# Tracked reconnaissance robot with manipulator arm

**Who and why**
- Rescue teams need to look into collapsed or contaminated sites and search for buried people before anyone goes in.
- They need a remote-controlled tracked robot with an arm, cameras and a search radar.

**Goals**
- Drive at 1 m/s on the level, climb a 25° slope and cross 200 mm steps.
- Handle 2 kg with the arm, with 1,100 mm reach from its shoulder, and pick up from the floor beside or behind the robot.
- Grip objects up to 100 mm across.
- Hold the radar flat on the floor, and upright facing a wall.
- Give the operator a view from 950 mm above the ground.
- Run for 2 h at a mean draw of 400 W. The supply is 48 V, and a tether must be able to feed it.

**Must carry**
- Radar unit, 151 × 210 × 38 mm, with two antennas of 110 × 110 × 30 mm.
- Laser scanner, 102 × 105 × 162 mm.

**Constraints**
- At most 1,600 mm long over the tracks and 1,100 mm wide over everything.
- At least 120 mm ground clearance.
- At most 150 kg. Four people carry it, and each carrying point takes 600 N.
- Outdoor use in rain and dust, −20 to 45 °C.
- One stop control on the robot makes every powered motion safe.
- Arm and radar come off in the field without opening the hull.

**Making**
- One robot a year, from a prototype machine shop.
- No production moulds or dies; one simple forming tool is acceptable.
- Assembly with hand tools.

---

**What the brief asks of the structure**

My mass estimate is 170 kg, above the 150 allowed, so I size at 170 kg, or 1,668 N.

- Slope, with 0.08 rolling resistance: 1,668 × (sin 25° + 0.08 cos 25°) = 826 N.
- Turning on the spot at friction 0.8, load shared equally by four wheel stations a side: 0.8 × 1,668 × 249 / 760 = 437 N per track.
- Arm: 2 kg near the tips, 1.25 m out, adds 24.5 N m at the shoulder.

**Decisions**

1. **Two track modules with a hull slung between them.** Tracks built into the hull walls would save bolts, but a damaged track would then mean work on the sealed hull. Each module is a welded frame of 80 × 35 × 3 aluminium tube with an 80 × 50 × 3 front beam. Two cross beams join the modules and carry the hull.

2. **High ends for steps, a rocker for rubble.** The idler axle is 380 mm up, so the track meets a 200 mm edge on its sloping front run. Wheels that are all rigid would leave single wheels carrying the load on stones. The two middle wheels therefore share a rocker with ±8° of swing, which moves each by 118 × sin 8° = 16 mm.

3. **The motor lies along the track.** The motor and brake alone are 210 mm long and the track is 92 mm wide, so a motor in line with the sprocket would stick out. A 25:1 right-angle gearbox and a 36/24 chain turn the drive.
   - Rated torque is 1.3 × 25 × 1.5 × 0.9 = 44 N m. At a 95.5 mm pitch radius, two tracks pull 922 N against the 826 needed.
   - Turning on the spot takes 437 N plus 67 N of rolling resistance, so 504 N per track. That is above the 461 N rated but well below the 114 / 0.0955 = 1,190 N peak, so the controller adds up the motors' heating and breaks off long turns on grippy ground.
   - At the 114 N m peak the chain carries 114 / 0.0729 = 1,560 N.
   - An open chain could draw in fingers on the frame's inner side. A guard of 2 mm sheet covers it there, with a rim round its edge. The rim stands 11 mm clear of the chain, because later shims move the sprocket by up to 7 mm.

4. **The sprocket's pitch circle follows from a chord.** The track runs straight between forks, so ten forks at 59 mm pitch need 59 / sin 18° = 190.9 mm. Sizing by arc length would give 187.8 mm and a chord of only 58.0 mm, and the error would add up over the seated links.

5. **An air spring holds the idler.** A fixed screw tensioner can't follow stones or track stretch. In reverse the pull passes over the idler, and concrete can take 0.8 × 1,668 / 2 = 667 N per track. At 8 bar I estimate 825 N of holding force, still to be tested.

6. **Arm at the rear, radar at the front, each on a bolted module.** Putting the radar on the arm would save a boom, but the panel weighs far more than the 2 kg payload.
   - Each module seats on two off-centre guide pins, which allow one orientation only, and a blind-mating connector. Four M8 bolts hold it from outside.
   - Each socket is wired for its own module. With matching pins, an arm on the front socket could keep its gripper live after a stop. That socket's forward pin therefore stands 35 mm further right, and the radar module's hole with it. On the wrong socket a pin meets solid plate and keeps plug and socket apart.

7. **One joint drive, used four times.** Arm base, shoulder, elbow and boom root share a hollow-shaft strain wave reducer, motor, brake and board. A smaller elbow drive would be lighter but would add a second set of parts and spares for one robot.
   - The motor gives 1.24 × 160 × 0.65 − 1 = 128 N m after seal drag. I rate the joint at 100.
   - The level arm with 2 kg needs an estimated 90 N m, and the brake holds 1.2 × 160 = 192 N m.
   - Cables run through the hollow shafts, so none hang outside these joints.

8. **A fixed wrist.** A powered wrist would sit 933 mm from the shoulder, where each kilogram costs 9.2 N m of the 10 in reserve. A 19° wedge cocks the gripper up instead. The upper arm is a 75 × 3 tube; even the 229 N m joint peak stresses it to only 229,000 × 37.5 / 440,000 = 20 MPa, and its bore takes the harness.

9. **Swinging fingers on a self-locking screw.** Parallel fingers would hold large objects better but need more links and pivots. Here one nut pulls both fingers.
   - The screw's 0.45 N m at about 24% efficiency gives 540 N, or 270 × 57 / 200 = 77 N at each tip. Holding 2 kg at friction 0.5 takes 20 N.
   - The nut slides in grooves in the head, so a load on one finger doesn't bend the screw.

10. **A cranked boom and a tilting panel.** A fixed front panel can't serve both floor and wall. The boom swings down 107.25° until the level panel lies on the floor. The panel is 560 mm wide and passes between the tracks with 54 mm each side. With the panel's centre 0.67 m out, 100 N m carries 100 / (0.67 × 9.81) = 15 kg; boom and panel together are estimated at 12 kg.

11. **A sliding mast.** The zoom camera sits at 873 mm, below the target. A taller fixed post would carry the head high over rough ground all the time. A lead screw lifts it 200 mm and holds it without a brake. At full lift the guides still span 190 mm, so 0.8 mm of play lets the column rock about a quarter of a degree each way.

12. **A stop that leaves the eyes on.** The button acts through a safety relay on two contactors in series. All eleven drives lose power while the computer and radio stay live. Spring brakes hold the tracks, the four large joints and the panel; screws hold the mast and gripper. The light camera pan and tilt have no brakes and go limp.

**Making one robot**

- *Hull, lids, module walls, chain guards, side covers and latch tabs:* 5052 sheet, laser-cut, bent and welded. Lid corners are welded shut because bending leaves slits there.
- *Track frames:* sawn 6061 tube, welded. Pads 8 mm thick spread the rear wheel leg's and sprocket bracket's loads into the tube walls.
- *Wheel legs, rockers and arm housings:* milled 6061; the legs' and rockers' bearing seats are bored.
- *Shafts and axles:* turned C45, with ground seats.
- *Sprocket rings:* laser-cut stainless, 5 mm.
- *Shoulder and elbow reducer seats:* bored after welding, with 0.5 mm left for spot-facing, since welding moves them.
- *Fingers, camera stalk and parking hooks:* printed PA12.
- *Radome:* PETG, vacuum-formed over the one male tool, with 4° of draft for release.
- *Bought:* tracks, motors, reducers, bearings, shocks, chains, actuators, sensors and electronics, except the power board and the four joint boards, which are made to our own layout.

**Assembly and service**

1. Weld the frames; fit wheels, rockers, idlers, drives, chains, tracks and chain guards.
2. Join the modules with the cross beams, close their outer sides with the covers, fit the handles and lower the hull in.
3. Fit battery, electronics and wiring, then the deck lids with the mast, and the camera head last.
4. Build the arm outward from its base, threading the harness before each cover closes.
5. Fit radar box, boom and panel, then the scanner plate. Zero the encoders and test the stop loop.

Battery and fuses lie under the latched rear lid. The arm module stands on that lid and could topple with it, so it must come off first. Two tabs welded to the module's base hang 2 mm behind the lid's rear latches and keep their levers shut until the module is lifted off. They reach 78 mm below the base, so the module has to be set down on blocks.

Shims of up to 9 mm between the frame and the sprocket bracket take up chain wear; the bracket's bolts are reached with the rear handle and the side cover off. For a new chain the track module has to come off, because the hull stands too close to the guard.

**Check against the brief**

- Speed: met, 2 turns/s × 590 mm = 1.18 m/s.
- 25° slope: drive force met, 922 N against 826; grip to be tested.
- 200 mm step: to be tested.
- Reach: met, 489 + 781 = 1,270 mm.
- 2 kg payload: to be tested; the shoulder margin is only about 10%.
- Floor pick-up: met beside and behind, as the elbow comes down to 856 − 489 × sin 17.7° = 707 mm and the gripper reaches 781 mm from it; the arm can't reach the floor ahead.
- 100 mm grip: met only near the tips, which open to 126 mm; the pad roots open to 38 mm. The pads then toe out 14° to 17°, so the grip relies on friction above 0.25 to 0.31.
- Radar on floor and wall: met in geometry; boom load to be tested.
- View height: met, 1,073 mm.
- 2 h running: 48 × 26 / 400 = 3.1 h nominal; to be tested at −20 °C.
- 48 V supply and tether: met, the tether's 30 A fuse passes 48 × 30 = 1,440 W against the mean 400.
- Radar unit, antennas and scanner: met, all are drawn in place at the brief's sizes.
- Length over tracks: met, about 1,405 mm. When parked, the elbow overhangs about 215 mm behind and the panel about 125 mm ahead.
- Width: met, 953 mm over the handles.
- Clearance: met, 134 mm under the lowest screw ends.
- Mass: **missed**, about 170 kg. The shared joint drive is part of the price. The milled track parts weigh only about 25 kg in all, too little to lose 20 kg from. The buyer must say whether the arm module, an estimated 28 kg, may be carried separately, which leaves 142 kg plus what covers on the frames' inner sides add; if not, the whole robot needs a lighter design.
- Carrying points: 300 N × 36 mm on each drilled 10 mm foot gives 117 MPa, against about 205 yield. The screwed joints are to be proof-loaded.
- Rain, dust and temperature: to be tested.
- Stop: met in the circuit; to be proved on the robot. On the 25° slope each track motor's brake must hold 705 × 0.0955 / (2 × 37.5) = 0.9 N m; its rating isn't in the model and has to be got from the maker before the motors are ordered.
- Field removal: met, four bolts a module.
- Moulds and forming tools: met, only the radome needs a tool of its own.
- Assembly with hand tools: not shown for the bearings, dowels and clinch nuts, which are pressed in; the shop has to try them with a hand press.

Other weak spots:

- The arm's 229 N m peak leaves through the lid's latches and hooks, about 229 / 0.38 = 600 N at the lid's front edge when the arm works fore and aft. This needs a proof test.
- Cleats hooked on an edge in reverse can push the idler to its stop, since the drive's peak of 1,190 N beats the spring's 825. If the slack track jumps off in a test, the shock needs more pressure or the drive a lower limit in reverse.
- On a long descent with a full battery, the brake resistor forces a lower speed.
- The upright panel's lower edge crosses the scanner's window until the boom rises its last 10°.
- A 1.5 mm sheet closes each frame's outer side, where stones would otherwise reach the motor. The inner side is open, so grit and stones can still come in past the hull. A cover there needs an inlet for the motor's cable, and the motor's heat in the closed frame has to be worked out.

**Open points**

Neither of these changes is in the model that follows.

- Holding up its release: the excess mass.
- Needed before the first outdoor run: covers on the frames' inner sides.

design.py (build123d, millimetres) builds the pieces and their assembly, and ends with product, the parts list, where each made piece names the folder of its shop programs. Its other words: bodies: what moves as one, the first standing still; joins: how the copies of a body hold; joints: a tree, each at 0 in the pose drawn; stops: copies that meet at the end of a range; loops: pins that close a linkage; couples: gears, screws, belts and cables; cables: drawn only; order: each copy with the way it comes from, and how far; show: about six seconds of the product at work; yearly: how many are made in a year; spec: the ratings, loads, sizes and flows of such a product; drives: what moves each axis; tools: tool points with their payload. Part 1 of 7:

FILE: design.py
"""A tracked search and reconnaissance robot with a manipulator arm, a radar boom and a camera mast."""
import functools
import math
from contextlib import contextmanager

from build123d import *


def polar(r, angle, at=(0, 0)):
    return at[0] + r * math.cos(math.radians(angle)), at[1] + r * math.sin(math.radians(angle))


def heading(a, b):
    return math.degrees(math.atan2(b[1] - a[1], b[0] - a[0]))


def ring_of(pitch_d, count, first=0, at=(0, 0)):
    return [polar(pitch_d / 2, first + 360 * k / count, at) for k in range(count)]


def corners(x, y, at=(0, 0)):
    return [(at[0] + i * x / 2, at[1] + j * y / 2) for i in (-1, 1) for j in (-1, 1)]


# ---------------------------------------------------------------- materials, finishes, fasteners
ALU, ALU_SHEET, STEEL, STAINLESS = "aluminium 6061-T6", "aluminium 5052-H32", "steel C45", "stainless steel 304"
BRONZE, ACETAL, NYLON = "phosphor bronze", "acetal (POM)", "PA12"
BLACK, RED, BARE, BRIGHT = "#26252b paint", "#d8391c anodised aluminium", "aluminium", "stainless steel"
SATIN_BLACK, BLACK_PLASTIC, WHITE_PLASTIC = "#17161b paint", "#1d1c21 plastic", "#eeede6 plastic"
CLEAR_HOLE = {2.5: 2.9, 3: 3.4, 4: 4.5, 5: 5.5, 6: 6.6, 8: 9, 10: 11}
PITCH = {2.5: 0.45, 3: 0.5, 4: 0.7, 5: 0.8, 6: 1, 8: 1.25, 10: 1.5, 12: 1.75, 16: 1.5}
KEY_SIZE = {2.5: 2, 3: 2.5, 4: 3, 5: 4, 6: 5, 8: 6, 10: 8}
CAP_HEAD = {2.5: 4.5, 3: 5.5, 4: 7, 5: 8.5, 6: 10, 8: 13, 10: 16}
SUNK_HEAD = 2.24  # ISO 10642 head over its thread diameter
LOCK_NUT = {4: (7, 3.2, 5), 5: (8, 4.7, 6.2), 6: (10, 5.2, 7), 8: (13, 6.8, 9.2)}  # across flats, hexagon, overall
CLINCH_NUT = {3: (4.2, 6.3, 1.5), 4: (5.4, 7.9, 2), 5: (6.4, 8.7, 2)}  # hole, body, height
RIVET_NUT = {4: (6.1, 11), 6: (9.1, 15)}  # hole, length
BEARINGS = {"6004": (20, 27, 42, 12), "6305": (25, 36.6, 62, 17), "6805": (25, 28.8, 37, 7)}  # bore, inner ring, outside, width
LEAD_IN, BEARING_GRIP, DOWEL_FIT, DOWEL_ROOM = 0.5, 0.02, 0.02, 0.1

# ---------------------------------------------------------------- running gear; side views are (x, z)
TRACK_Y, TRACK_WIDTH, TRACK_LINKS, TRACK_PITCH = 380, 92, 55, 59
TRACK_SOLE, TRACK_BACK, TRACK_CLEAT, TRACK_HORN = 8, 4, 17, 28  # from the line of the pins: running face, outer face, cleat tip, guide horn
TRACK_BUSH_D, TRACK_BUSH_END, TRACK_PIN_D, TRACK_PIN_SEAT, TRACK_PLAY, HORN_TAPER = 14, 43, 8, 1.8, 2, 5
SPROCKET, IDLER, ROCKER_PIVOT, IDLER_PIVOT = (-532, 391), (650, 380), (0, 130), (498, 256)
SPROCKET_D, SPROCKET_FORKS, SPROCKET_PHASE, SEATED_LINKS = 200, 10, 118.5, 3
SPROCKET_PITCH_D = TRACK_PITCH / math.sin(math.pi / SPROCKET_FORKS)  # the track runs straight from fork to fork
SPROCKET_PILOT_D, SPROCKET_BOLT_D, RING_FACE, RING_T = 108, 122, 36, 5
WHEEL_D, BOGIE_WHEEL_D, WHEELBASE, BOGIE_BASE = 180, 115, 760, 236
WHEEL_Z, BOGIE_Z = TRACK_CLEAT + TRACK_SOLE + WHEEL_D / 2, TRACK_CLEAT + TRACK_SOLE + BOGIE_WHEEL_D / 2
REAR_WHEEL, FRONT_WHEEL = (-WHEELBASE / 2, WHEEL_Z), (WHEELBASE / 2, WHEEL_Z)
LEG_HALF, BEARING_FLOOR, DISC_FACE, CAP_FLOOR, HUB_CAP_FLOOR = 17, 5, 40, 33, 41  # from the middle of the track
BRACKET_HALF, BRACKET_FLOOR = 19, 2
DISC_WEB = 33.5
HUB_CAP_D, HUB_CAP_T, AXLE_D, DRIVE_SHAFT_D = 46, 7, 20, 25
PIVOT_D, PIVOT_HALF, PIVOT_GAP = 16, 25, 0.15
PIVOT_BUSH_D, PIVOT_BUSH_LENGTH, PIVOT_FLANGE_D, PIVOT_FLANGE_T = 18, 12, 24, 1  # ISO 3547 flanged bush
FORK_SLOT, IDLER_NOSE = LEG_HALF + PIVOT_FLANGE_T + PIVOT_GAP, LEG_HALF - PIVOT_FLANGE_T - PIVOT_GAP
ROCKER_TOP, ROCKER_SWING, FORK_HALF, ROCKER_SCREWS = 16, 8, 38, [(-31, -19), (31, -19)]
FORK_ROOF = (ROCKER_TOP + FORK_HALF * math.sin(math.radians(ROCKER_SWING))) / math.cos(math.radians(ROCKER_SWING))
SHOCK_FOOT, SHOCK_HEAD, SHOCK_EYE_W, IDLER_SWING = (281, 313), (499, 373), 14, (-12, 8)
SHOCK_LENGTH = math.dist(SHOCK_FOOT, SHOCK_HEAD)
SHOCK_LONGEST, SHOCK_SHORTEST = (math.dist(SHOCK_FOOT, polar(math.dist(IDLER_PIVOT, SHOCK_HEAD), heading(IDLER_PIVOT, SHOCK_HEAD) + a, IDLER_PIVOT)) for a in IDLER_SWING)
SHOCK_ROD_D, PISTON_D, PISTON_Z, SHOCK_BAR = 28, 34, (90, 98), 8
IDLER_BOLTS = [(556, 278), (538, 238)]
GEARBOX, MOTOR_Y, CHAIN_Y = (-330, 287), 376, 318
CHAIN_PITCH, CHAIN_LINKS, CHAIN_ROLLER_D, LARGE_TEETH, SMALL_TEETH = 12.7, 66, 8.51, 36, 24  # ISO 606 08B-1
CHAIN_HUB_END, SMALL_HUB_END, CHAIN_SHIM_T = 70, 14, 2  # shims of 0 to 9 set the chain
GEARBOX_HOLES = ring_of(52, 4, 45)
GUARD_T, GUARD_FACE, GUARD_EDGE, GUARD_GAP, GUARD_POSTS = 2, 289.5, 328, 17, [(-393, 345), (-393, 292), (-246, 287)]  # the gap, from the chain's pitch line, leaves room for more shims
# track frame, of 80 x 35 x 3 tube
TUBE_W, TUBE_H, TUBE_WALL = 80, 35, 3
FRAME_OUT, FRAME_IN = TRACK_Y + TUBE_W / 2, TRACK_Y - TUBE_W / 2
TOP_RAIL_Z, LOW_RAIL_Z, REAR_POST_X, FRONT_POST_X, LOW_RAIL_END = 374, 197.5, -392, 93, 216
KNEE, HEEL = (REAR_POST_X, 268), (-275, LOW_RAIL_Z)
SLOPE = heading(KNEE, HEEL)
BEAM_H, BEAM_Z, BEAM_START, BEAM_END, BEAM_MITRE = 50, 259, 160, 466, 40
BEAM_TOP, BEAM_UNDER, RAIL_UNDER = BEAM_Z + BEAM_H / 2, BEAM_Z - BEAM_H / 2, LOW_RAIL_Z - TUBE_H / 2
CHEEK_T, PLATE_T, WRENCH_HOLE, CRUSH_SLEEVE_D = 4, 6, 17, 15
PAD_W, PAD_T, REAR_LEG_FOOT, BRACKET_FOOT = 74, 8, (-46, 40), (264, 388)  # pads lead the loads into the tubes' side walls
REAR_LEG_AT = (REAR_WHEEL[0] - KNEE[0]) * math.cos(math.radians(SLOPE)) + (REAR_WHEEL[1] - KNEE[1]) * math.sin(math.radians(SLOPE))
REAR_LEG_LENGTH = math.dist(REAR_WHEEL, polar(REAR_LEG_AT, SLOPE, KNEE)) - TUBE_H / 2 - PAD_T
REAR_LEG_BOLTS, FRONT_LEG_BOLTS, FORK_BOLTS = (-28, 14), (-50, 56), (-16, 16)
BRACKET_BOLTS, BRACKET_DOWEL, BRACKET_DOWEL_DEPTH = [(-9.5, 338), (9.5, 338)], (0, 290), 13  # (y, z); the key reaches the bolts over the gearbox
BRACKET_PAD_X = REAR_POST_X - TUBE_H / 2 - PAD_T
BRACKET_FACE = BRACKET_PAD_X - CHAIN_SHIM_T
SLOPE_CLIPS, RAIL_CLIPS = (15, 65, 114), (-250, -185, -33, 32)
COVER_HOLES_TOP, COVER_HOLES_LOW, COVER_HOLE_POST, COVER_BOLTS = (-219, 0), (-220, 0), 300, [(-303, 402), (-192, 404)]
COVER_SCREWS, SIDE_COVER_T = [(x, TOP_RAIL_Z) for x in COVER_HOLES_TOP] + [(REAR_POST_X, COVER_HOLE_POST)], 1.5
HANDLE_SPAN, HANDLE_SCREWS, HANDLE_BLOCK_T, HANDLE_PLATE_T, HANDLE_COLLAR_T = 118, 70, 6, 4, 1.6
REAR_HANDLE, FRONT_HANDLE = (-329, TOP_RAIL_Z), (392, 271)
REAR_HANDLE_HOLES = [(REAR_HANDLE[0] + way * HANDLE_SCREWS / 2, TOP_RAIL_Z) for way in (-1, 1)]
HANGER_HOLES = [(FRONT_HANDLE[0] + dx, z) for dx in (-HANDLE_SCREWS / 2, HANDLE_SCREWS / 2) for z in (247, FRONT_HANDLE[1])]
SHOCK_PINS, TONGUE_END, TONGUE_HALF, ANCHOR_BAR_H = [(x, 264) for x in (227, 245, 263)], 252, 7, 30
REAR_BEAM_X, REAR_BEAM_BOLTS, HULL_BOLT_Y = -217, (-20, 20), 228

# ---------------------------------------------------------------- hull and deck
DECK_Z, DECK_REAR, DECK_FRONT, DECK_HALF, DECK_SEAM, LID_T, SKIRT = 530, -437, 519, 270, -27, 3, 56
HULL_T, SIDE_T, TRAY_T, HULL_GAP = 2.5, 2, 2, 2 * LID_T + 0.5
HULL_REAR, HULL_FRONT, HULL_HALF, HULL_TOP = DECK_REAR + HULL_GAP, DECK_FRONT - HULL_GAP, DECK_HALF - HULL_GAP, DECK_Z - LID_T
HULL_UNDER, HULL_FLOOR, HULL_CHINE, HULL_RAKE = RAIL_UNDER, RAIL_UNDER + HULL_T, 240, 52
HULL_BOLTS = [(x, s * HULL_BOLT_Y) for x in (REAR_BEAM_X, FRONT_HANDLE[0]) for s in (-1, 1)]
MOTOR_GLAND, HULL_CAMERA_Z, HULL_CAMERA_HOLES = (129, 276), 388, corners(56, 56)
LATCH_Z, SIDE_LATCH_X, END_LATCH_Y, LATCH_DROP, LATCH_HOLES = 504, -54, 170, 66, (-7, 7)
LID_SCREWS = [(DECK_SEAM + 20, y) for y in (-240, -30, 110, 240)]
ROD_ANTENNA, WHIP_ANTENNA, ANTENNA_SHELF_Z = (-472, -215), (-415, -220), 462
ANTENNA_LEAD = (ROD_ANTENNA[1] - 28, ANTENNA_SHELF_Z - 24)
BULKHEAD_X, RIB_H, SEAL_Z, SKIRT_SEAL_W = DECK_SEAM + 36, 30, (510, 521), 4.7  # the seal is squeezed to 3.5
REAR_FITTINGS, FITTING_FLANGE_HOLES = [(45, 290), (-45, 290)], corners(44, 44)  # battery switch and tether socket
# deck modules, each held at four corners
REAR_SOCKET, FRONT_SOCKET = (-281, 0), (342, 0)
MODULE_X, MODULE_Y, MODULE_CORNER_R, MODULE_BOLTS = 260, 350, 18, corners(224, 314)
SOCKET_T, MODULE_PLATE_T, BOX_X, BOX_Y, BOX_CUT, BOX_T = 12, 8, 244, 334, 48, 2
SOCKET_REBATE, SOCKET_SEAL_T, SOCKET_WEEP = 3.5, 5, (4.5, 0)
BOX_UNDER = DECK_Z + SOCKET_T
BOX_FLOOR = BOX_UNDER + MODULE_PLATE_T
ARM_BOX_H, RADAR_BOX_H = 136, 112
MODULE_PLUG, PLUG_HOLES = (66, -80), [(0, -19), (0, 19)]
GUIDE_PINS, GUIDE_D, GUIDE_PLAY, GUIDE_STRAIGHT, GUIDE_TAPER = [(-104, -45), (104, -45)], 12, 0.4, 12, 10  # off centre, so that a module seats one way only
FRONT_GUIDE_PINS = [(-104, -45), (104, -80)]  # so that neither module seats on the other's socket
HATCH, HATCH_SIZE = (FRONT_SOCKET[0], 55), (202, 164)  # under the radar module
HATCH_SCREWS = corners(188, 120, HATCH)
LID_HOOK_Y, BULKHEAD_EDGE, BULKHEAD_T = 120, DECK_SEAM - 20, 3
NAVIGATOR, DRAINS = (75, 195), [(40, -200), (-60, -215)]
# inside the hull
BATTERY, BATTERY_SIZE, STRAP_X = (-215, 0), (260, 330, 110), (-285, -145)
TRAY_X, TRAY_Y, TRAY_Z = (20, 440), (-70, 195), 215
COMPUTER, RADIO, CONTACTORS, SAFETY_RELAY, PRECHARGE = (115, 120), (390, 115), [(322, -32), (250, -32)], (398, -36), (310, 25)
CONVERTERS, DRIVE_CONVERTER, BRAKE_SHUNT, BREAKERS = [(275, 152), (275, 78)], (388, 22), (255, -225), [(x, -4) for x in (62, 117, 172)]
BULKHEAD_WINDOW, SERVICE_Z, CONVERTER_FUSE, DECK_CONNECTOR = (HULL_FLOOR + 45, 364), 430, (-125, 0), (140, 0)  # what is serviced hangs on the bulkhead, facing the rear bay
FUSE_TRAY_X, FUSE_TRAY_HALF, MAIN_FUSE, TETHER_FUSE = (-79, -49), 102, (-64, -46), (-64, 46)
POWER_BOARD_SIZE, POWER_BOARD_HOLES, SPACER_H, BOARD_T = (150, 100), corners(140, 90), 25, 1.6
POWER_PLUGS = {"plus": (62, -12), "minus": (62, 12), "right track": (40, -41), "left track": (40, 41), "arm": (8, -41), "radar": (8, 41), "shunt": (-24, -41), "converter": (-24, 41)}
BUS_PLUGS = {name: (-58, 10 * k) for k, name in enumerate(("right track bus", "arm bus", "safety bus", "mast bus", "radar bus", "computer bus", "left track bus"), -3)}
MAST, MAST_CONTROLLER = (105, -145), (166, -15)
PEDESTAL_SCREWS = corners(154, 80)

# ---------------------------------------------------------------- mast and camera head; heights are above the floor
MAST_TRAVEL, MAST_LEAD, SLIDE_PLAY = 200, 3, 0.8
PEDESTAL_FOOT, PEDESTAL_TOP, PEDESTAL_Z, PEDESTAL_R, PEDESTAL_T = 176, 154, (536, 652), 16, 2
COLLAR_Z, COLLAR_W, COLLAR_BORE, WIPER_TOP = (660, 700), 102, 91, 710
WIPER_W, WIPER_T, WIPER_SQUEEZE, WIPER_LIP, WIPER_PLATE_T, WIPER_SCREWS = 89, 2, 0.4, 0.3, 2, corners(92, 92)
LINER_TOP = WIPER_TOP - WIPER_PLATE_T
COLLAR_SCREWS = corners(118, 90) + corners(90, 118) + ring_of(118, 4)
LINER_SCREWS = [(692, x) for x in (-33, -11, 11, 33)]
COLUMN_W, COLUMN_R, COLUMN_Z, SLEEVE_W, SLEEVE_BOTTOM, MAST_WALL = 80, 6, (346, 704), 100, 300, 3
SLEEVE_FLANGE_HOLES, MAST_MOTOR_HOLES, MAST_NUT_HOLES, MAST_CABLE = ring_of(112, 4), [(-27, 0), (27, 0)], [(0, -28), (0, 28)], (25, -25)
CONDUIT_D, CONDUIT_TOP = 14, 552
MAST_FOOT_Z, STOP_BUTTON_Z = (316, 336), 580
PAN_FLANGE_HOLES, PAN_OUTPUT_HOLES, PAN_FACE, PAN_DISC_D, PAN_DISC_TOP = ring_of(67, 4, 45), ring_of(34, 4, 45), 718, 130, 742
HEAD_HEADING, TILT_Z = -75, 873
FORK_GAP, FORK_ARM_T, FORK_ARM_W, FORK_ARM_Z, FORK_FOOT_TOP = 86, 38, 70, (744, 922), 792
FORK_FOOT_HOLES, FORK_ARM_BOLTS = corners(88, 66), [(x, 772) for x in (-16, 16)]
FORK_COVER_HOLES = [(s * 31, z) for s in (-1, 1) for z in (756, 830, 898)]
FORK_RIB, FORK_EDGE_SCREWS = (14, 24), [(z, 31) for z in (768, 812, 858)]
TILT_FLANGE_HOLES = [(0, TILT_Z - 29), (0, TILT_Z + 29)]
CAMERA_X, CAMERA_W, CAMERA_H = (-68, 58), 84, 62
CAMERA_LID_HOLES, BEZEL_HOLES, ZOOM_HOLES, TOP_CAMERA_HOLES = corners(90, 76, (-12, 0)), corners(72, 46), [(-20, 0), (20, 0)], [(5, -18), (5, 18)]

# ---------------------------------------------------------------- arm
ARM_AXIS, SHOULDER_Z, SHOULDER_FACE_Y = (-331, -50), 856, 36
UPPER_ARM, UPPER_ARM_ANGLE, FOREARM_ANGLE, WRIST_ANGLE = 489, 157.3, -7.5, 19
ARM_LID_Z = (BOX_FLOOR + ARM_BOX_H + MODULE_PLATE_T, BOX_FLOOR + ARM_BOX_H + MODULE_PLATE_T + 10)
TURNTABLE_D, TURNTABLE_TOP, FOOT_PLATE_T, FOOT_W, FOOT_WALL, FOOT_STRIP_T = 160, 717, 8, 104, 10, 5
FOOT_SCREWS = [(x, y) for x in (-63, 63) for y in (-36, -12, 12, 36)]
SHOULDER_R, ELBOW_R, RIM, RIM_T, SHELL_WALL, COVER_T = 86, 67, 5, 12, 4.5, 3
SHOULDER_LENGTH, ELBOW_DRUM, HOUSING_W, FORE_HOUSING_W, HOUSING_GAP, HOUSING_FLOOR = 181, 39, 97, 67, 1, 10
ELBOW_HOUSING_W = 110  # with room for the board's plugs and leads
SHOULDER_SWING = (-175, 5)  # to 18 degrees below level, so that the gripper reaches the floor
SHOULDER_NOSE, ELBOW_NOSE, NOSE_HALF, SOCKET_DEPTH = 135, 119, 51, 16
UPPER_TUBE_D, FORE_TUBE_D, ARM_TUBE_WALL, UPPER_TUBE_Z, FORE_TUBE_Z = 75, 55, 3, 48, 34
COLLAR_START, COLLAR_END, WRIST, STALK_AT = 392, 420, 444, 272  # along the forearm
WEDGE_W, WRIST_BORE, WRIST_SOCKET, WRIST_D, WRIST_PILOT_D, WRIST_FACE = 40, 16, 6, 62, 24, 22
WRIST_SCREWS, WRIST_DOWEL = [q for a in (-16, 16) for q in ring_of(50, 4, a)], (23.5, 0)
WEDGE_BOLTS, WEDGE_DOWELS = corners(26, 22), [(-14, 0), (14, 0)]
# the drive of arm base, shoulder, elbow and boom root; z from the housing's end face toward the output
JOINT_WALL, JOINT_PILOT_D, JOINT_FLANGE_D, OUTPUT_D, OUTPUT_FACE, JOINT_RATIO = 14, 86, 110, 64, 3, 160
JOINT_BOLTS, OUTPUT_BOLTS, BRAKE_BOLTS, JOINT_BOARD_HOLES = ring_of(98, 8, 22.5), ring_of(50, 8, 22.5), ring_of(56, 3, 60), ring_of(76, 3)
OUTPUT_DOWELS, DOWEL_DEPTH, SEAT_STOCK = ring_of(50, 2), 8, 0.5
REDUCER_BACK, MOTOR_FLANGE, STATOR_Z, REAR_BEARING_Z, MOTOR_BACK, JOINT_BOARD_D, JOINT_BOARD_BORE = -44, (-30, -24), (-72, -50), -86, -88, 104, 24
JOINT_PLUGS = {"supply": (-2, 41), "motor": (6, -44), "brake": (-43, 10), "bus in": (18, 39), "bus onward": (22, 30)}
ENCODER_HEAD_AT = (-18, 0)
WINDING_LEAD_HOLE, WINDING_LEAD_Z = 4.8, STATOR_Z[0] - 3.4
ROTOR_END_D, ROTOR_FLAT, BONDED_FIT, BRAKE_HUB_FLATS, WAVE_Z = 23, 10.7, 0.04, 26, (-34, -22)
WEAR_RING, WEAR_RING_T, SEAL_GROOVE_DEPTH = (100, 120), 0.5, 3  # DIN 988 shim ring
SEAL_GROOVE = (WEAR_RING[0] - 1, WEAR_RING[1] + 1)
# gripper; X along the fingers, Y across them
HAND_W, HAND_H, HAND_FLANGE_T, HAND_BODY_END, HAND_NOSE, HAND_BOLTS = 70, 62, 10, 122, 184, corners(54, 46)
FINGER_PIVOT, FINGER_PIN, NUT_PIN, FINGER_TIP, FINGER_H, LINK_T, GRIP_STROKE = (148, 73), (187, 16), (150, 15), 348, 32, 8, 18.5
NUT_GUIDE_W, NUT_GUIDE_Z, NUT_GUIDE_PLAY, TIP_BEARING_T, TIP_JOURNAL_D = 14, 21, 0.08, 5, 6
GRIP_TURN = GRIP_STROKE / PITCH[8] * 360
GRIP_MOTOR_HOLES, HAND_PLATE_HOLES = [(-13, 0), (13, 0)], [(-14, 24), (14, 24)]
# camera stalk; X along the forearm, Z up from its axis
STALK_BOLTS, SADDLE_TOP, STALK_FOOT, STALK_HINGE, HOLDER_X, HOLDER_Z, HOLDER_W = corners(52, 68), 45, 53, (-24, 183), (-75, 7), (219, 287), 64
STALK_SCREWS, TORCH_SCREWS, HOLDER_SWING = [(-11, 0), (11, 0)], [(-34, -19), (-34, 19)], (-95, 92)

# ---------------------------------------------------------------- radar boom, panel and sensor module
BOOM_ROOT, BOOM_LEGS, BOOM_ANGLES, BOOM_D, BOOM_WALL, BOOM_BEND_R = (FRONT_SOCKET[0], 606), (239, 445), (97.5, 23.3), 40, 2, 100
FITTING_R, FITTING_HALF, FITTING_BOSS, FITTING_END, FITTING_STOP, FITTING_POCKET_D = 37, 25, 35, 135, 75, 62
ROOT_WALL_SCREWS = corners(72, 80)
FITTING_SCREWS, FITTING_FLOOR = [(x, -29) for x in (82, 103, 124)], 20
PANEL_LEAN, PANEL_SIZE, PANEL_CENTRE, PANEL_CUT = 14.7, (604, 560), (71, 0), 44
PANEL_BACK, PANEL_PLATE_T, PANEL_RIM_Z, PANEL_FACE, RADOME_T = -44, 5, (-59, -39), -123, 2.6  # from the tilt axis
RANGER_SCREWS, RANGER_FLANGE_T = [(0, -14), (0, 14)], 6
RADOME_SHEET = 4  # before it is drawn
RADOME_GAP, RADOME_SEAL_T, RANGER_D, RANGER_HOLE, KNOB_SEAL_T = 2, 3, 18, 21, 1.5
LEAD_HOLE, COAX_HOLE, RADAR_SOCKET_HOLE = 7, 11, 22  # an SMA plug passes the second
RIM_DRAINS = [(x, y, 90 - math.copysign(90, x)) for x, y in corners(PANEL_SIZE[0], 380)] + [(x, y, math.copysign(90, y)) for x, y in corners(420, PANEL_SIZE[1])]
KNOBS, RANGERS = corners(470, 424, PANEL_CENTRE), ring_of(456, 4, 26, PANEL_CENTRE)
HOOKS, HOOK_SCREWS = [(334, -110), (334, 110), (112, 160), (-160, 150)], [(-10, 0), (10, 0)]
TILT_BOX_X, TILT_BOX_Y, TILT_BOX_TOP, TILT_BOX_WALL, TILT_SPACER = (-116, 51), (-139, 130), 41, 6, 35
TILT_ACTUATOR_HOLES, TILT_BOX_CABLE = ring_of(70, 4, 45), (-38, PANEL_BACK + 18)
RANGER_INLETS = [(1, 112, -14), (1, 112, -26), (0, -50, -22), (1, -119, -26)]  # for each sensor's lead: the tilt box's wall, y and z
INTERFACE, INTERFACE_SIZE, PANEL_BREATHER = (-60, -90), (70, 50, 24), (-80, 20)  # in the tilt box
RADAR_X, RADAR_HALF, RADAR_TOP, RADAR_ANTENNAS = (52, 203), 105, -6, [(130, -80), (130, 80)]
ANTENNA_PLUGS = [(x, math.copysign(128, y)) for x, y in RADAR_ANTENNAS]  # beside the radar unit, where a spanner reaches them
SENSOR_PLATE_T, SCANNER_AT, STEREO_AT, STEREO_Y, STEREO_Z = 8, (43, 0), -5, 110, 55
PLINTH_H = 16
SWITCH_SIZE, SWITCH_AT = (60, 50, 24), (-60, 45)  # on the rear wall of the radar box
SCANNER_HOLES, STAND_HOLES = corners(60, 60, (-12, 0)), [(-30, 0), (30, 0)]


# ================================================================ sketches and features
def both_sides(points):
    """Points above the X axis, followed by their mirror images on the way back."""
    return [*points, *((p[0], -p[1], *p[2:]) for p in reversed(points) if p[1])]


def face_of(runs):
    """A face from its corners in turn; a corner is (point,) or an arc (start, middle, end)."""
    edges = []
    for run, after in zip(runs, runs[1:] + runs[:1]):
        if len(run) == 3:
            edges.append(Edge.make_three_point_arc(*run))
        if math.dist(run[-1], after[0]) > 1e-6:
            edges.append(Edge.make_line(run[-1], after[0]))
    face = Face(Wire(edges))
    return Sketch([face if face.normal_at().Z > 0 else -face])


def outline(points):
    """A polygon of (x, y) or (x, y, corner radius)."""
    runs = []
    for before, p, after in zip(points[-1:] + points[:-1], points, points[1:] + points[:1]):
        if len(p) < 3 or not p[2]:
            runs.append((p[:2],))
            continue
        come, turn = heading(before, p), (heading(p, after) - heading(before, p) + 180) % 360 - 180
        hand = math.copysign(90, turn)
        centre = polar(p[2], come + hand, polar(-p[2] * math.tan(math.radians(abs(turn) / 2)), come, p))
        runs.append(tuple(polar(p[2], come - hand + turn * f, centre) for f in (0, 0.5, 1)))
    return face_of(runs)


def tangents(circles):
    """For circles (x, y, r) in anticlockwise order: the angles at which a belt meets and leaves each."""
    leave = [heading(a, b) - math.degrees(math.acos((a[2] - b[2]) / math.dist(a[:2], b[:2]))) for a, b in zip(circles, circles[1:] + circles[:1])]
    return [(on, on + (off - on) % 360) for on, off in zip(leave[-1:] + leave[:-1], leave)]


def wrap(circles, grow=0):
    """The outline of a belt round circles."""
    return face_of([tuple(polar(c[2] + grow, a, c) for a in (on, (on + off) / 2, off)) for c, (on, off) in zip(circles, tangents(circles))])


def along_belt(circles, count, first, steps=()):
    """(x, y, outward angle) on a belt, beginning at an angle on the first circle: by the given steps, then evenly spaced."""
    angles, legs = tangents(circles), []
    for c, d, (on, off) in zip(circles, circles[1:] + circles[:1], angles):
        legs += [(c, on, math.radians(off - on) * c[2], True), (c, off, math.dist(polar(c[2], off, c), polar(d[2], off, d)), False)]
    length, start, found = sum(leg[2] for leg in legs), math.radians((first - angles[0][0]) % 360) * circles[0][2], []
    for k in range(count):
        s = (start + sum(steps[:k]) + max(k - len(steps), 0) * (length - sum(steps)) / (count - len(steps))) % length
        for c, angle, run, curved in legs:
            if run and s <= run:
                angle += math.degrees(s / c[2]) if curved else 0
                found.append((*polar(s * (not curved), angle + 90, polar(c[2], angle, c)), angle))
                break
            s -= run
    return found


def rect(x0, x1, y0, y1, r=0):
    return outline([(x0, y0, r), (x1, y0, r), (x1, y1, r), (x0, y1, r)])


def square(x, y, r=0, at=(0, 0)):
    return rect(at[0] - x / 2, at[0] + x / 2, at[1] - y / 2, at[1] + y / 2, r)


def octagon(x, y, cut, r=0):
    return outline(both_sides([(x / 2, y / 2 - cut, r), (x / 2 - cut, y / 2, r), (cut - x / 2, y / 2, r), (-x / 2, y / 2 - cut, r)]))


def discs(d, points=((0, 0),)):
    with BuildSketch() as s:
        with Locations(*[tuple(p[:2]) for p in points]):
            Circle(d / 2)
    return s.sketch


def disc(d, at=(0, 0)):
    return discs(d, [at])


def hexagon(flats):
    return outline(ring_of(flats / math.cos(math.pi / 6), 6))


def slot(a, b, d):
    return wrap([(*a, d / 2), (*b, d / 2)])


def repeated(sketch, spots):
    """Copies of a sketch at (x, y, angle)."""
    return Sketch([f for x, y, angle in spots for f in (Pos(x, y) * Rot(0, 0, angle) * sketch).faces()])


def strip(points, t, r):
    """The section of bent sheet: one face follows the points, the metal lies to their left, r inside each bend."""
    near, far = [], []
    for k, p in enumerate(points):
        come = heading(points[k - 1], p) if k else heading(p, points[1])
        turn = (heading(p, points[k + 1]) - come + 180) % 360 - 180 if k < len(points) - 1 else 0
        near.append((*p, (r + t if turn > 0 else r) * bool(turn)))
        far.append((*polar(t / math.cos(math.radians(turn / 2)), come + turn / 2 + 90, p), (r if turn > 0 else r + t) * bool(turn)))
    return outline(near + far[::-1])


ALONG_X = Plane.YZ  # sketch (y, z), depth x
ALONG_Y = Plane.ZX  # sketch (z, x), depth y


def pad(sketch, z0, z1, plane=Plane.XY, mode=Mode.ADD):
    extrude(plane.offset(z0) * sketch, amount=z1 - z0, dir=plane.z_dir, mode=mode)


def pocket(sketch, z0, z1, plane=Plane.XY):
    pad(sketch, z0, z1, plane, Mode.SUBTRACT)


def holes(d, points, z0, z1, plane=Plane.XY):
    pocket(discs(d, points), z0, z1, plane)


def turned(profile, mode=Mode.ADD):
    """Revolves (radius, z) about Z."""
    revolve(Plane.XZ * outline(profile), Axis.Z, mode=mode)


def countersinks(d, hole, points, z, way=1, plane=Plane.XY):
    """90 degree cones, d across at the face z, which looks along way."""
    depth = (d - hole) / 2
    for x, y in points:
        add(Solid.make_cone(d / 2, hole / 2, depth, Plane(plane.from_local_coords((x, y, z)), z_dir=plane.z_dir * -way)), mode=Mode.SUBTRACT)


def sunk_holes(size, points, top, bottom, plane=Plane.XY):
    holes(CLEAR_HOLE[size], points, top, bottom, plane)
    countersinks(SUNK_HEAD * size, CLEAR_HOLE[size], points, top, math.copysign(1, top - bottom), plane)


def seat(d, points, mouth, floor, plane=Plane.XY):
    """A fitting bore with a lead-in at its mouth."""
    holes(d, points, mouth, floor, plane)
    countersinks(d + 2 * LEAD_IN, d, points, mouth, math.copysign(1, mouth - floor), plane)


def seam(sketch, z, plane=Plane.XY):
    """The groove where two parts of a bought housing meet."""
    pocket(sketch - Face(sketch.face().outer_wire().offset_2d(-0.6)), z - 0.4, z + 0.4, plane)


def screw_heads(d, points, z, way, plane=Plane.XY):
    """The socket heads of a bought unit's own screws."""
    pad(discs(d, points), z, z + way * 0.3 * d, plane)
    pocket(repeated(hexagon(0.45 * d), [(*p, 0) for p in points]), z, z + way * 0.3 * d, plane)


def sleeve(outside, bore, z0, z1, c=LEAD_IN):
    """The profile of a bush with its four edges broken."""
    a, b = bore / 2, outside / 2
    return [(a + c, z0), (b - c, z0), (b, z0 + c), (b, z1 - c), (b - c, z1), (a + c, z1), (a, z1 - c), (a, z0 + c)]


# ================================================================ the list of pieces
pieces = {}


def piece(name, entry):
    def listed(make):
        pieces[name] = entry
        make = functools.cache(make)
        make.piece = name
        return make
    return listed


def made(name, material, finish, **more):
    return piece(name, {"folder": name.lower().replace(" ", "_"), "material": material, "finish": finish, **more})


def bought(name, what, finish=None, material=None, grams=None, **more):
    return piece(name, {k: v for k, v in {"bought": what, "finish": finish, "material": material, "grams": grams, **more}.items() if v})


def threads(size, points, z0, z1, plane=Plane.XY, male=False, pitch=None):
    return [{"male": male, "d": size, "pitch": pitch or PITCH[size], "from": tuple(plane.from_local_coords((*p, z0))), "to": tuple(plane.from_local_coords((*p, z1)))} for p in points]


# ================================================================ standard parts
SCREW_KINDS = {"Cap screw": "ISO4762", "Button screw": "ISO7380", "Sunk screw": "ISO10642", "Hex bolt": "ISO4017"}
CAP, BUTTON, SUNK, HEX = SCREW_KINDS
THREAD_LOCKED = [(SUNK, 10, 25), (CAP, 8, 16), (CAP, 10, 20), (CAP, 10, 25), (CAP, 10, 35), (CAP, 10, 70)]  # axles, pivots and wheel legs
# Every other screw in a tapped hole gets medium thread lock too, and covers and flanges get a bead of sealant; neither is drawn


@functools.cache
def screw(kind, d, length):
    @bought(f"{kind} M{d}x{length}" + " with thread lock" * ((kind, d, length) in THREAD_LOCKED), f"{SCREW_KINDS[kind]} M{d}x{length}", BRIGHT)
    def make_screw():
        r, tip = d / 2, min(0.12 * d, 0.6)
        shank = [(0, -length), (r - tip, -length), (r, tip - length)]
        with BuildPart() as p:
            if kind == CAP:
                head = CAP_HEAD[d] / 2
                turned([*shank, (r, 0), (head, 0), (head, 0.9 * d), (head - 0.1 * d, d), (0, d)])
                pocket(hexagon(KEY_SIZE[d]), 0.45 * d, d)
            elif kind == BUTTON:
                head, high = (0.95 if d < 6 else 0.875) * d, 0.55 * d
                turned([*shank, (r, 0), (head, 0), (head, 0.15 * high), (0.9 * head, 0.4 * high), (0.4 * head, high), (0, high)])
                pocket(hexagon(0.62 * d), 0.3 * high, high)
            elif kind == SUNK:
                turned([*shank, (r, -0.62 * d), (SUNK_HEAD * r, 0), (0, 0)])
                pocket(hexagon(0.62 * d), -0.44 * d, 0)
            else:
                turned([*shank, (r, 0), (0, 0)])
                pad(hexagon(LOCK_NUT[d][0]), 0, 0.66 * d)
        return p.part
    return make_screw


@functools.cache
def lock_nut(d):
    @bought(f"Lock nut M{d}", f"ISO7040 M{d}", BRIGHT)
    def make_lock_nut():
        flats, body, high = LOCK_NUT[d]
        with BuildPart() as p:
            pad(hexagon(flats), 0, body)
            turned([(0, body), (0.47 * flats, body), (0.4 * flats, high), (0, high)])
            pocket(disc(d), 0, high)
        return p.part
    return make_lock_nut


@functools.cache
def insert(d):
    @bought(f"Insert M{d}", f"INSERT M{d}x{2 * d}", "brass")
    def make_insert():
        with BuildPart() as p:
            pad(disc(d + 1) - disc(d), -2 * d, 0)
        return p.part
    return make_insert


@functools.cache
def clinch_nut(d):
    @bought(f"Clinch nut M{d}", f"CLINCH M{d}", BRIGHT)
    def make_clinch_nut():
        shank, body, high = CLINCH_NUT[d]
        with BuildPart() as p:
            turned([(d / 2, -0.9), (shank / 2, -0.9), (shank / 2, 0), (body / 2, 0), (body / 2, high), (d / 2, high)])
        return p.part
    return make_clinch_nut


@functools.cache
def rivet_nut(d):
    hole, length = RIVET_NUT[d]

    @bought(f"Rivet nut M{d}", f"flush knurled blind rivet nut M{d}", BRIGHT, STAINLESS, threads=threads(d, [(0, 0)], 1.5 * d - length, -length))
    def make_rivet_nut():  # without the bulge that setting raises behind the wall
        with BuildPart() as p:
            pad(disc(hole) - disc(d), -length, 0)
            pocket(disc(d + 0.6), 1.5 * d - length, 0)
        return p.part
    return make_rivet_nut


@functools.cache
def bearing(number):
    """The outer and the inner ring of a sealed ball bearing."""
    bore, between, outside, width = BEARINGS[number]
    what = (f"BEARING {number}",) if number != "6305" else (f"sealed deep groove ball bearing {number}, {bore} x {outside} x {width}", "steel", "bearing steel 100Cr6")

    @bought(f"Bearing {number} outer ring", *what)
    def make_outer_ring():
        with BuildPart() as p:
            pad(disc(outside) - disc(between + 0.1), 0, width)
        return p.part

    @bought(f"Bearing {number} inner ring", *what)
    def make_inner_ring():
        with BuildPart() as p:
            pad(disc(between) - disc(bore), 0, width)
        return p.part
    return make_outer_ring, make_inner_ring


@functools.cache
def parallel_key(form, width, height, length):
    @bought(f"Key {width}x{height}x{length}", f"DIN 6885 {form} parallel key {width}x{height}x{length}", "steel", STEEL)
    def make_key():
        with BuildPart() as p:
            pad(slot((0, (width - length) / 2), (0, (length - width) / 2), width), 0, height)
            if form == "AB":
                pad(rect(-width / 2, width / 2, 0, length / 2), 0, height)
        return p.part
    return make_key


@functools.cache
def dowel_pin(d, length):
    @bought(f"Dowel {d}x{length}", f"ISO2338 {d}x{length}", BRIGHT)
    def make_dowel_pin():
        r, c = d / 2, d / 10
        with BuildPart() as p:
            turned([(0, 0), (r - c, 0), (r, c), (r, length - c), (r - c, length), (0, length)])
        return p.part
    return make_dowel_pin


@bought("Cable gland", "GLAND M16", BLACK_PLASTIC)
def make_cable_gland():
    with BuildPart() as p:
        turned([(0, -8), (8, -8), (8, 0), (7.6, 0), (7.6, 5.5), (10.6, 5.5), (10.6, 19), (7.6, 25), (0, 25)])
        pad(hexagon(19), 0, 3.5)
        pocket(disc(10), -8, 25)
    return p.part


GLAND_WAYS = {3: corners(3.8, 3.8), 4: ring_of(5.2, 3)}  # for each size of cable


@functools.cache
def gland_insert(d):
    ways = GLAND_WAYS[d]

    @bought(f"Gland insert {len(ways)}x{d}", f"multiple sealing insert for cable gland M16, {len(ways)} cables of {d} mm", "black rubber", "rubber EPDM")
    def make_gland_insert():
        with BuildPart() as p:
            pad(disc(10.6), 14, 24)
            holes(d, ways, 14, 24)
        return p.part
    return make_gland_insert


@functools.cache
def grommet(hole, length):
    @bought(f"Grommet {hole}x{length}", f"push-in cable grommet for a {hole} mm hole, {length} long", "black rubber", "rubber EPDM")
    def make_grommet():
        r = hole / 2
        with BuildPart() as p:
            turned([(r - 1.5, 2), (r + 1.5, 2), (r + 2.5, 0), (r + 0.15, 0), (r + 0.15, 1 - length), (r - 0.5, -length), (r - 1.5, -length)])
        return p.part
    return make_grommet


@functools.cache
def lead_seal(hole):
    @bought(f"Lead seal {hole}", f"slit sealing grommet for a 3 mm lead in a {hole} mm hole", "black rubber", "rubber EPDM")
    def make_lead_seal():
        """It seals by its squeeze in the hole; the large one is shorter, to leave room for the root of the antenna's tail."""
        r, bore, length = hole / 2, 1.5, PANEL_PLATE_T if hole == LEAD_HOLE else PANEL_PLATE_T - 2
        over = r + (r - bore) / 7
        with BuildPart() as p:
            turned([(bore, 2), (r + 1, 2), (r + 2, 0), (over, 0), (over, 1 - length), (r - 0.5, -length), (bore, -length)])
        return p.part
    return make_lead_seal


@bought("Gland nut", "lock nut for cable gland M16x1.5", BLACK_PLASTIC, "PA6", threads=threads(16, [(0, 0)], 0, 5))
def make_gland_nut():
    with BuildPart() as p:
        pad(hexagon(22) - disc(16), 0, 5)
    return p.part


# ================================================================ running gear
SEATED_PINS = ring_of(SPROCKET_PITCH_D, SPROCKET_FORKS, SPROCKET_PHASE - 360 / SPROCKET_FORKS, SPROCKET)[:SEATED_LINKS + 1]
TRACK_LOOP = [(*c, 0) for c in SEATED_PINS] + [(*c, WHEEL_D / 2 + TRACK_SOLE) for c in (REAR_WHEEL, FRONT_WHEEL, IDLER)]
TRACK_MARKS = along_belt(TRACK_LOOP, 4 * TRACK_LINKS, 0, [TRACK_PITCH / 4] * 4 * SEATED_LINKS)  # pin, horn, cleat, horn
TRACK = f"rubber track with steel pins, {TRACK_WIDTH} wide, {TRACK_LINKS} links of {TRACK_PITCH} pitch"


def track_horn():
    """Tapers both ways, so that it finds the gap between the discs."""
    half = LEG_HALF + 1 - TRACK_PLAY
    with BuildPart() as p:
        pad(outline(both_sides([(1 - TRACK_SOLE, 6), (-TRACK_HORN, 2)])), -half, half)
        pad(outline(both_sides([(1 - TRACK_SOLE, half), (-TRACK_HORN, half - HORN_TAPER)])), -7, 7, Plane.XZ, Mode.INTERSECT)
    return p.part


@bought("Track", TRACK, "black rubber", "rubber", 5200)
def make_track():
    cleat = outline(both_sides([(TRACK_CLEAT, 2.5), (9, 4), (7, 15), (-TRACK_SOLE, 9)]))
    horn, band = track_horn(), wrap(TRACK_LOOP, TRACK_BACK)
    with BuildPart() as p:
        pad(band - Face(band.face().outer_wire().offset_2d(-TRACK_BACK - TRACK_SOLE)), TRACK_PLAY - RING_FACE, RING_FACE - TRACK_PLAY)
        pad(repeated(cleat, TRACK_MARKS[2::4]), -TRACK_WIDTH / 2, TRACK_WIDTH / 2)
        pad(discs(TRACK_BUSH_D, TRACK_MARKS[::4]), -TRACK_BUSH_END, TRACK_BUSH_END)
        add([Pos(x, y) * Rot(0, 0, angle) * horn for x, y, angle in TRACK_MARKS[1::2]])
        for way in (1, -1):
            holes(TRACK_PIN_D, TRACK_MARKS[::4], way * (TRACK_BUSH_END - TRACK_PIN_SEAT), way * TRACK_BUSH_END)
    return p.part


@bought("Track pin head", TRACK, BRIGHT, STAINLESS, 11)
def make_track_pin_head():
    # the rest of the pin is drawn as part of the track
    with BuildPart() as p:
        turned([(0, -TRACK_PIN_SEAT), (TRACK_PIN_D / 2, -TRACK_PIN_SEAT), (TRACK_PIN_D / 2, 0), (9.5, 0), (9.5, 3), (7.5, 5.5), (4.5, 7), (0, 7)])
        pocket(hexagon(5), 3, 7)
    return p.part


def wheel_disc(d, rim):
    r, cap = d / 2, HUB_CAP_D / 2 + 0.5
    with BuildPart() as p:
        turned([(AXLE_D / 2 + LEAD_IN, LEG_HALF), (13, LEG_HALF), (13, LEG_HALF + 1), (r - 1, LEG_HALF + 1), (r, LEG_HALF + 2), (r, DISC_FACE - 3), (r - 3, DISC_FACE),
                (r - rim, DISC_FACE), (r - rim - 4, DISC_FACE - 3), (cap + 3, DISC_FACE - 3), (cap, DISC_FACE - 6), (cap, CAP_FLOOR), (AXLE_D / 2, CAP_FLOOR), (AXLE_D / 2, LEG_HALF + LEAD_IN)])
        pocket(disc(d - 10) - disc(56), LEG_HALF + 1, DISC_WEB)  # hollow back
    return p.part


@made("Road wheel disc", ALU, BLACK)
def make_road_wheel_disc():
    return wheel_disc(WHEEL_D, 14)


@made("Bogie wheel disc", ALU, BLACK)
def make_bogie_wheel_disc():
    return wheel_disc(BOGIE_WHEEL_D, 10)

@made("Hub cap", ALU, RED)
def make_hub_cap():
    r = HUB_CAP_D / 2
    with BuildPart() as p:
        turned([(0, 0), (r - LEAD_IN, 0), (r, LEAD_IN), (r, HUB_CAP_T - 1), (r - 1, HUB_CAP_T), (0, HUB_CAP_T)])
        sunk_holes(10, [(0, 0)], HUB_CAP_T, 0)
    return p.part


def collared_shaft(d, z0, z1, collar=BEARING_FLOOR):
    """A shaft with a collar between its two bearings, tapped M10 at each end."""
    r = d / 2
    turned([(0, z0), (r - 1, z0), (r, z0 + 1), (r, -collar), (r + 3, -collar), (r + 3, collar), (r, collar), (r, z1 - 1), (r - 1, z1), (0, z1)])
    pocket(disc(10), z0, z0 + 24)
    pocket(disc(10), z1 - 24, z1)


@made("Wheel axle", STEEL, "steel")
def make_wheel_axle():
    with BuildPart() as p:
        collared_shaft(AXLE_D, 1 - CAP_FLOOR, CAP_FLOOR - 1)
    return p.part


DRIVE_KEYS = [("AB", 30.8, 20), ("A", -42.5, 45)]  # form, middle and length of the DIN 6885 keys, 8 x 7
KEY_FLOOR = DRIVE_SHAFT_D / 2 - 4


@made("Sprocket shaft", STEEL, "steel")
def make_sprocket_shaft():
    with BuildPart() as p:
        collared_shaft(DRIVE_SHAFT_D, 1 - CHAIN_HUB_END, HUB_CAP_FLOOR - 1, BRACKET_FLOOR)
        for form, z, length in DRIVE_KEYS:
            run_out = 8 if form == "AB" else 0
            pocket(slot((0, z + 4 - length / 2), (0, z - 4 + length / 2 + run_out), 8), KEY_FLOOR, DRIVE_SHAFT_D, ALONG_X)
    return p.part


@made("Sprocket hub", "aluminium 7075-T6", BLACK)
def make_sprocket_hub():
    r, pilot, cap, top, back = DRIVE_SHAFT_D / 2, SPROCKET_PILOT_D / 2 - 0.1, HUB_CAP_D / 2 + 0.5, RING_FACE + 10, BRACKET_HALF
    with BuildPart() as p:
        turned([(r + LEAD_IN, back), (18, back), (18, back + 1), (30, back + 1), (30, RING_FACE - 10), (69, RING_FACE - 10), (69, RING_FACE), (pilot, RING_FACE),
                (pilot, top - 2.5), (pilot - 2.5, top), (cap + 1, top), (cap, top - 1), (cap, HUB_CAP_FLOOR), (r, HUB_CAP_FLOOR), (r, back + LEAD_IN)])
        holes(6, ring_of(SPROCKET_BOLT_D, SPROCKET_FORKS), RING_FACE - 10, RING_FACE)
        pocket(rect(0, r + 3.3, -4, 4), back, HUB_CAP_FLOOR)
    return p.part


@made("Sprocket ring", STAINLESS, BRIGHT)
def make_sprocket_ring():
    tip, notch, step = SPROCKET_D / 2, TRACK_BUSH_D / 2 + 0.2, 360 / SPROCKET_FORKS
    fork = [(77, -14, 3), (tip, -12.5, 1), (tip, 12.5, 1), (77, 14, 3)]
    spots = [(0, 0, k * step) for k in range(SPROCKET_FORKS)]
    with BuildPart() as p:
        pad(outline([(*polar(math.hypot(x, y), a + heading((0, 0), (x, y))), r) for _, _, a in spots for x, y, r in fork]), 0, RING_T)
        pocket(repeated(wrap([(SPROCKET_PITCH_D / 2 + 0.2, 0, notch), (tip + 10, 0, notch + 6)]), spots), 0, RING_T)
        pocket(disc(SPROCKET_PILOT_D), 0, RING_T)
        holes(CLEAR_HOLE[6], ring_of(SPROCKET_BOLT_D, SPROCKET_FORKS), 0, RING_T)
        holes(9, ring_of(153, SPROCKET_FORKS), 0, RING_T)
        holes(5.5, [q for a in (-6, 6) for q in ring_of(132, SPROCKET_FORKS, step / 2 + a)], 0, RING_T)
    return p.part


def twin_seat(number, at=(0, 0), half=LEG_HALF):
    """Two bearing seats with a shoulder between them."""
    _, _, outside, width = BEARINGS[number]
    holes(outside - 5, [at], -half, half)
    for way in (1, -1):
        seat(outside - BEARING_GRIP, [at], way * half, way * (half - width))


def lighten(sketch, web=2.5, half=LEG_HALF):
    for way in (1, -1):
        pocket(sketch, way * web, way * half)


def wheel_leg(length, x0, x1, bolts):
    with BuildPart() as p:
        pad(wrap([(0, 0, 30), (x1 - 6, length - 50, 6), (x1 - 1, length - 1, 1), (x0 + 1, length - 1, 1), (x0 + 6, length - 50, 6)]), -LEG_HALF, LEG_HALF)
        twin_seat("6004")
        lighten(outline([(-18, 34, 7), (18, 34, 7), (x1 - 12, length - 52, 7), (x1 - 12, length - 34, 7), (x0 + 12, length - 34, 7), (x0 + 12, length - 52, 7)]))
        holes(10, [(0, x) for x in bolts], length - 29, length, ALONG_Y)
    return p.part


@made("Rear wheel leg", ALU, BLACK)
def make_rear_wheel_leg():
    return wheel_leg(REAR_LEG_LENGTH, *REAR_LEG_FOOT, REAR_LEG_BOLTS)


@made("Front wheel leg", ALU, BLACK)
def make_front_wheel_leg():
    return wheel_leg(BEAM_UNDER - WHEEL_Z, -62, 72, FRONT_LEG_BOLTS)


@made("Leg pad", ALU, BLACK)
def make_leg_pad():
    with BuildPart() as p:
        pad(rect(*REAR_LEG_FOOT, -PAD_W / 2, PAD_W / 2, 4), 0, PAD_T)
        holes(CLEAR_HOLE[10], [(x, 0) for x in REAR_LEG_BOLTS], 0, PAD_T)
    return p.part


@made("Sprocket bracket", ALU, BLACK)
def make_sprocket_bracket():
    face, half = BRACKET_FACE, BRACKET_HALF
    with BuildPart() as p:
        pad(wrap([(*SPROCKET, 39), (-440, 252, 10), (face - 2, 258, 2), (face - 6, 400, 6)]), -half, half)
        twin_seat("6305", SPROCKET, half)
        lighten(outline([(-490, 406, 7), (-498, 350, 7), (-452, 280, 7), (-452, 400, 7)]), half=half)
        holes(10, [(z, y) for y, z in BRACKET_BOLTS], face - 28, face, ALONG_X)
        holes(10 - DOWEL_FIT, [BRACKET_DOWEL[::-1]], face - BRACKET_DOWEL_DEPTH - 3, face, ALONG_X)
    return p.part


@made("Bracket pad", ALU, BLACK)
def make_bracket_pad():
    with BuildPart() as p:
        pad(rect(-PAD_W / 2, PAD_W / 2, *BRACKET_FOOT, 4), 0, PAD_T)
        holes(CLEAR_HOLE[10], BRACKET_BOLTS, 0, PAD_T)
        holes(10.2, [BRACKET_DOWEL], 0, PAD_T)
    return p.part


@made("Chain shim", ALU, BLACK)
def make_chain_shim():
    """Slides in from the side once the two bolts are slack."""
    with BuildPart() as p:
        pad(rect(-BRACKET_HALF - 8, BRACKET_HALF, *BRACKET_FOOT, 2), 0, CHAIN_SHIM_T)
        for y, z in (BRACKET_BOLTS[0], BRACKET_DOWEL):
            pocket(slot((y, z), (2 * BRACKET_HALF, z), CLEAR_HOLE[10]), 0, CHAIN_SHIM_T)
    return p.part


@made("Rocker", ALU, BLACK)
def make_rocker():
    x, z = BOGIE_BASE / 2, BOGIE_Z - ROCKER_PIVOT[1]
    half = [(46, ROCKER_TOP, 10), (x - 2, z + 33, 30), (x + 25, z + 22, 20), (x + 25, z - 26, 25), (x - 22, z - 26, 20), (62, -38, 20)]
    with BuildPart() as p:
        pad(outline(half + [(-a, b, r) for a, b, r in reversed(half)]), -LEG_HALF, LEG_HALF)
        for way in (1, -1):
            seat(PIVOT_BUSH_D, [(0, 0)], way * LEG_HALF, 0)
            twin_seat("6004", (way * x, z))
            lighten(outline([(way * 20, 8, 7), (way * 46, 8, 7), (way * 94, -14, 7), (way * 86, -42, 7), (way * 62, -30, 7), (way * 40, -30, 7), (way * 40, -9, 7), (way * 20, -9, 7)]))
            holes(5, ROCKER_SCREWS, way * (LEG_HALF - 14), way * LEG_HALF)
    return p.part


@made("Rocker fork", ALU, BLACK)
def make_rocker_fork():
    top = RAIL_UNDER - ROCKER_PIVOT[1]
    with BuildPart() as p:
        pad(outline([(FORK_HALF, top), (-FORK_HALF, top), (-FORK_HALF, 8, 8), (-20, 0, 8), (-16, -19, 14), (16, -19, 14), (20, 0, 8), (FORK_HALF, 8, 8)]), -PIVOT_HALF, PIVOT_HALF)
        pocket(rect(-FORK_HALF, FORK_HALF, -20, FORK_ROOF), -FORK_SLOT, FORK_SLOT)
        seat(PIVOT_D, [(0, 0)], PIVOT_HALF, -PIVOT_HALF)
        holes(10, [(0, x) for x in FORK_BOLTS], top - 22, top, ALONG_Y)
    return p.part


@made("Pivot pin", STAINLESS, BRIGHT)
def make_pivot_pin():
    r, end = PIVOT_D / 2 - 0.02, PIVOT_HALF - 0.1
    with BuildPart() as p:
        turned([(0, -end), (r - 1, -end), (r, 1 - end), (r, end - 1), (r - 1, end), (0, end)])
        pocket(disc(8), -end, 19 - end)
        pocket(disc(8), end - 19, end)
    return p.part


@bought("Pivot bush", "self-lubricating polymer flanged bush 16 x 18 x 12, flange 24 x 1", BLACK_PLASTIC, ACETAL)
def make_pivot_bush():
    """It runs dry on the stainless pin, and its flange takes the side load of skid steering."""
    bore, r, tip = PIVOT_D / 2 + 0.04, PIVOT_BUSH_D / 2 + 0.045, PIVOT_FLANGE_T - PIVOT_BUSH_LENGTH
    with BuildPart() as p:
        turned([(bore, tip), (r - LEAD_IN, tip), (r, tip + LEAD_IN), (r, 0), (PIVOT_FLANGE_D / 2, 0), (PIVOT_FLANGE_D / 2, PIVOT_FLANGE_T), (bore + LEAD_IN, PIVOT_FLANGE_T), (bore, PIVOT_FLANGE_T - LEAD_IN)])
    return p.part


@made("Pivot washer", ALU, RED)
def make_pivot_washer():
    with BuildPart() as p:
        turned(sleeve(24, CLEAR_HOLE[8], 0, 3))
    return p.part


@piece("Rocker washer", {**pieces["Pivot washer"], "finish": BARE})
def make_rocker_washer():
    return make_pivot_washer()


@made("Idler pivot block", ALU, RED)
def make_idler_pivot_block():
    """Plugs the end of the front beam and carries the idler arm."""
    wide, high, nose = TUBE_W / 2 - TUBE_WALL - 0.2, BEAM_H / 2 - TUBE_WALL - 0.2, IDLER_NOSE
    with BuildPart() as p:
        pad(rect(BEAM_END - 50, BEAM_END, BEAM_Z - high, BEAM_Z + high), -wide, wide)
        pad(rect(BEAM_END, BEAM_END + 10, BEAM_UNDER, BEAM_TOP), -TUBE_W / 2, TUBE_W / 2)
        pad(outline([(BEAM_END + 10, IDLER_PIVOT[1] - 20), (IDLER_PIVOT[0] + 20, IDLER_PIVOT[1] - 20, 20), (IDLER_PIVOT[0] + 20, IDLER_PIVOT[1] + 20, 20), (BEAM_END + 10, IDLER_PIVOT[1] + 20)]), -nose, nose)
        holes(CLEAR_HOLE[10], [(0, FRONT_WHEEL[0] + FRONT_LEG_BOLTS[1])], BEAM_UNDER, BEAM_TOP, ALONG_Y)
        for way in (1, -1):
            seat(PIVOT_BUSH_D, [IDLER_PIVOT], way * nose, 0)
            holes(6, HANGER_HOLES[2:], way * wide, way * (wide - 18))
    return p.part


@made("Idler arm", ALU, BLACK)
def make_idler_arm():
    with BuildPart() as p:
        pad(outline([(525, 224, 4), (550, 222, 8), (700, 364, 32), (660, 420, 30), (566, 432, 8), (537, 414, 6), (537, 387, 7), (486, 387, 13), (486, 359, 13), (537, 355, 7), (525, 290, 20)]), -LEG_HALF, LEG_HALF)
        twin_seat("6004", IDLER)
        lighten(outline([(546, 302, 7), (590, 284, 7), (634, 344, 7), (612, 376, 7), (618, 412, 7), (568, 420, 7), (548, 406, 7)]))
        holes(CLEAR_HOLE[8], IDLER_BOLTS, -LEG_HALF, LEG_HALF)
        holes(8.1, [SHOCK_HEAD], -LEG_HALF, LEG_HALF)
        pocket(rect(480, 516, 345, 395), -SHOCK_EYE_W / 2 - 0.2, SHOCK_EYE_W / 2 + 0.2)
    return p.part


@made("Idler cheek", ALU, BLACK)
def make_idler_cheek():
    with BuildPart() as p:
        pad(wrap([(*IDLER_PIVOT, 20), (536, 230, 12), (559, 250, 8), (560, 284, 8), (514, 286, 8)]), -4, 4)
        holes(PIVOT_D, [IDLER_PIVOT], -4, 4)
        holes(CLEAR_HOLE[8], IDLER_BOLTS, -4, 4)
    return p.part
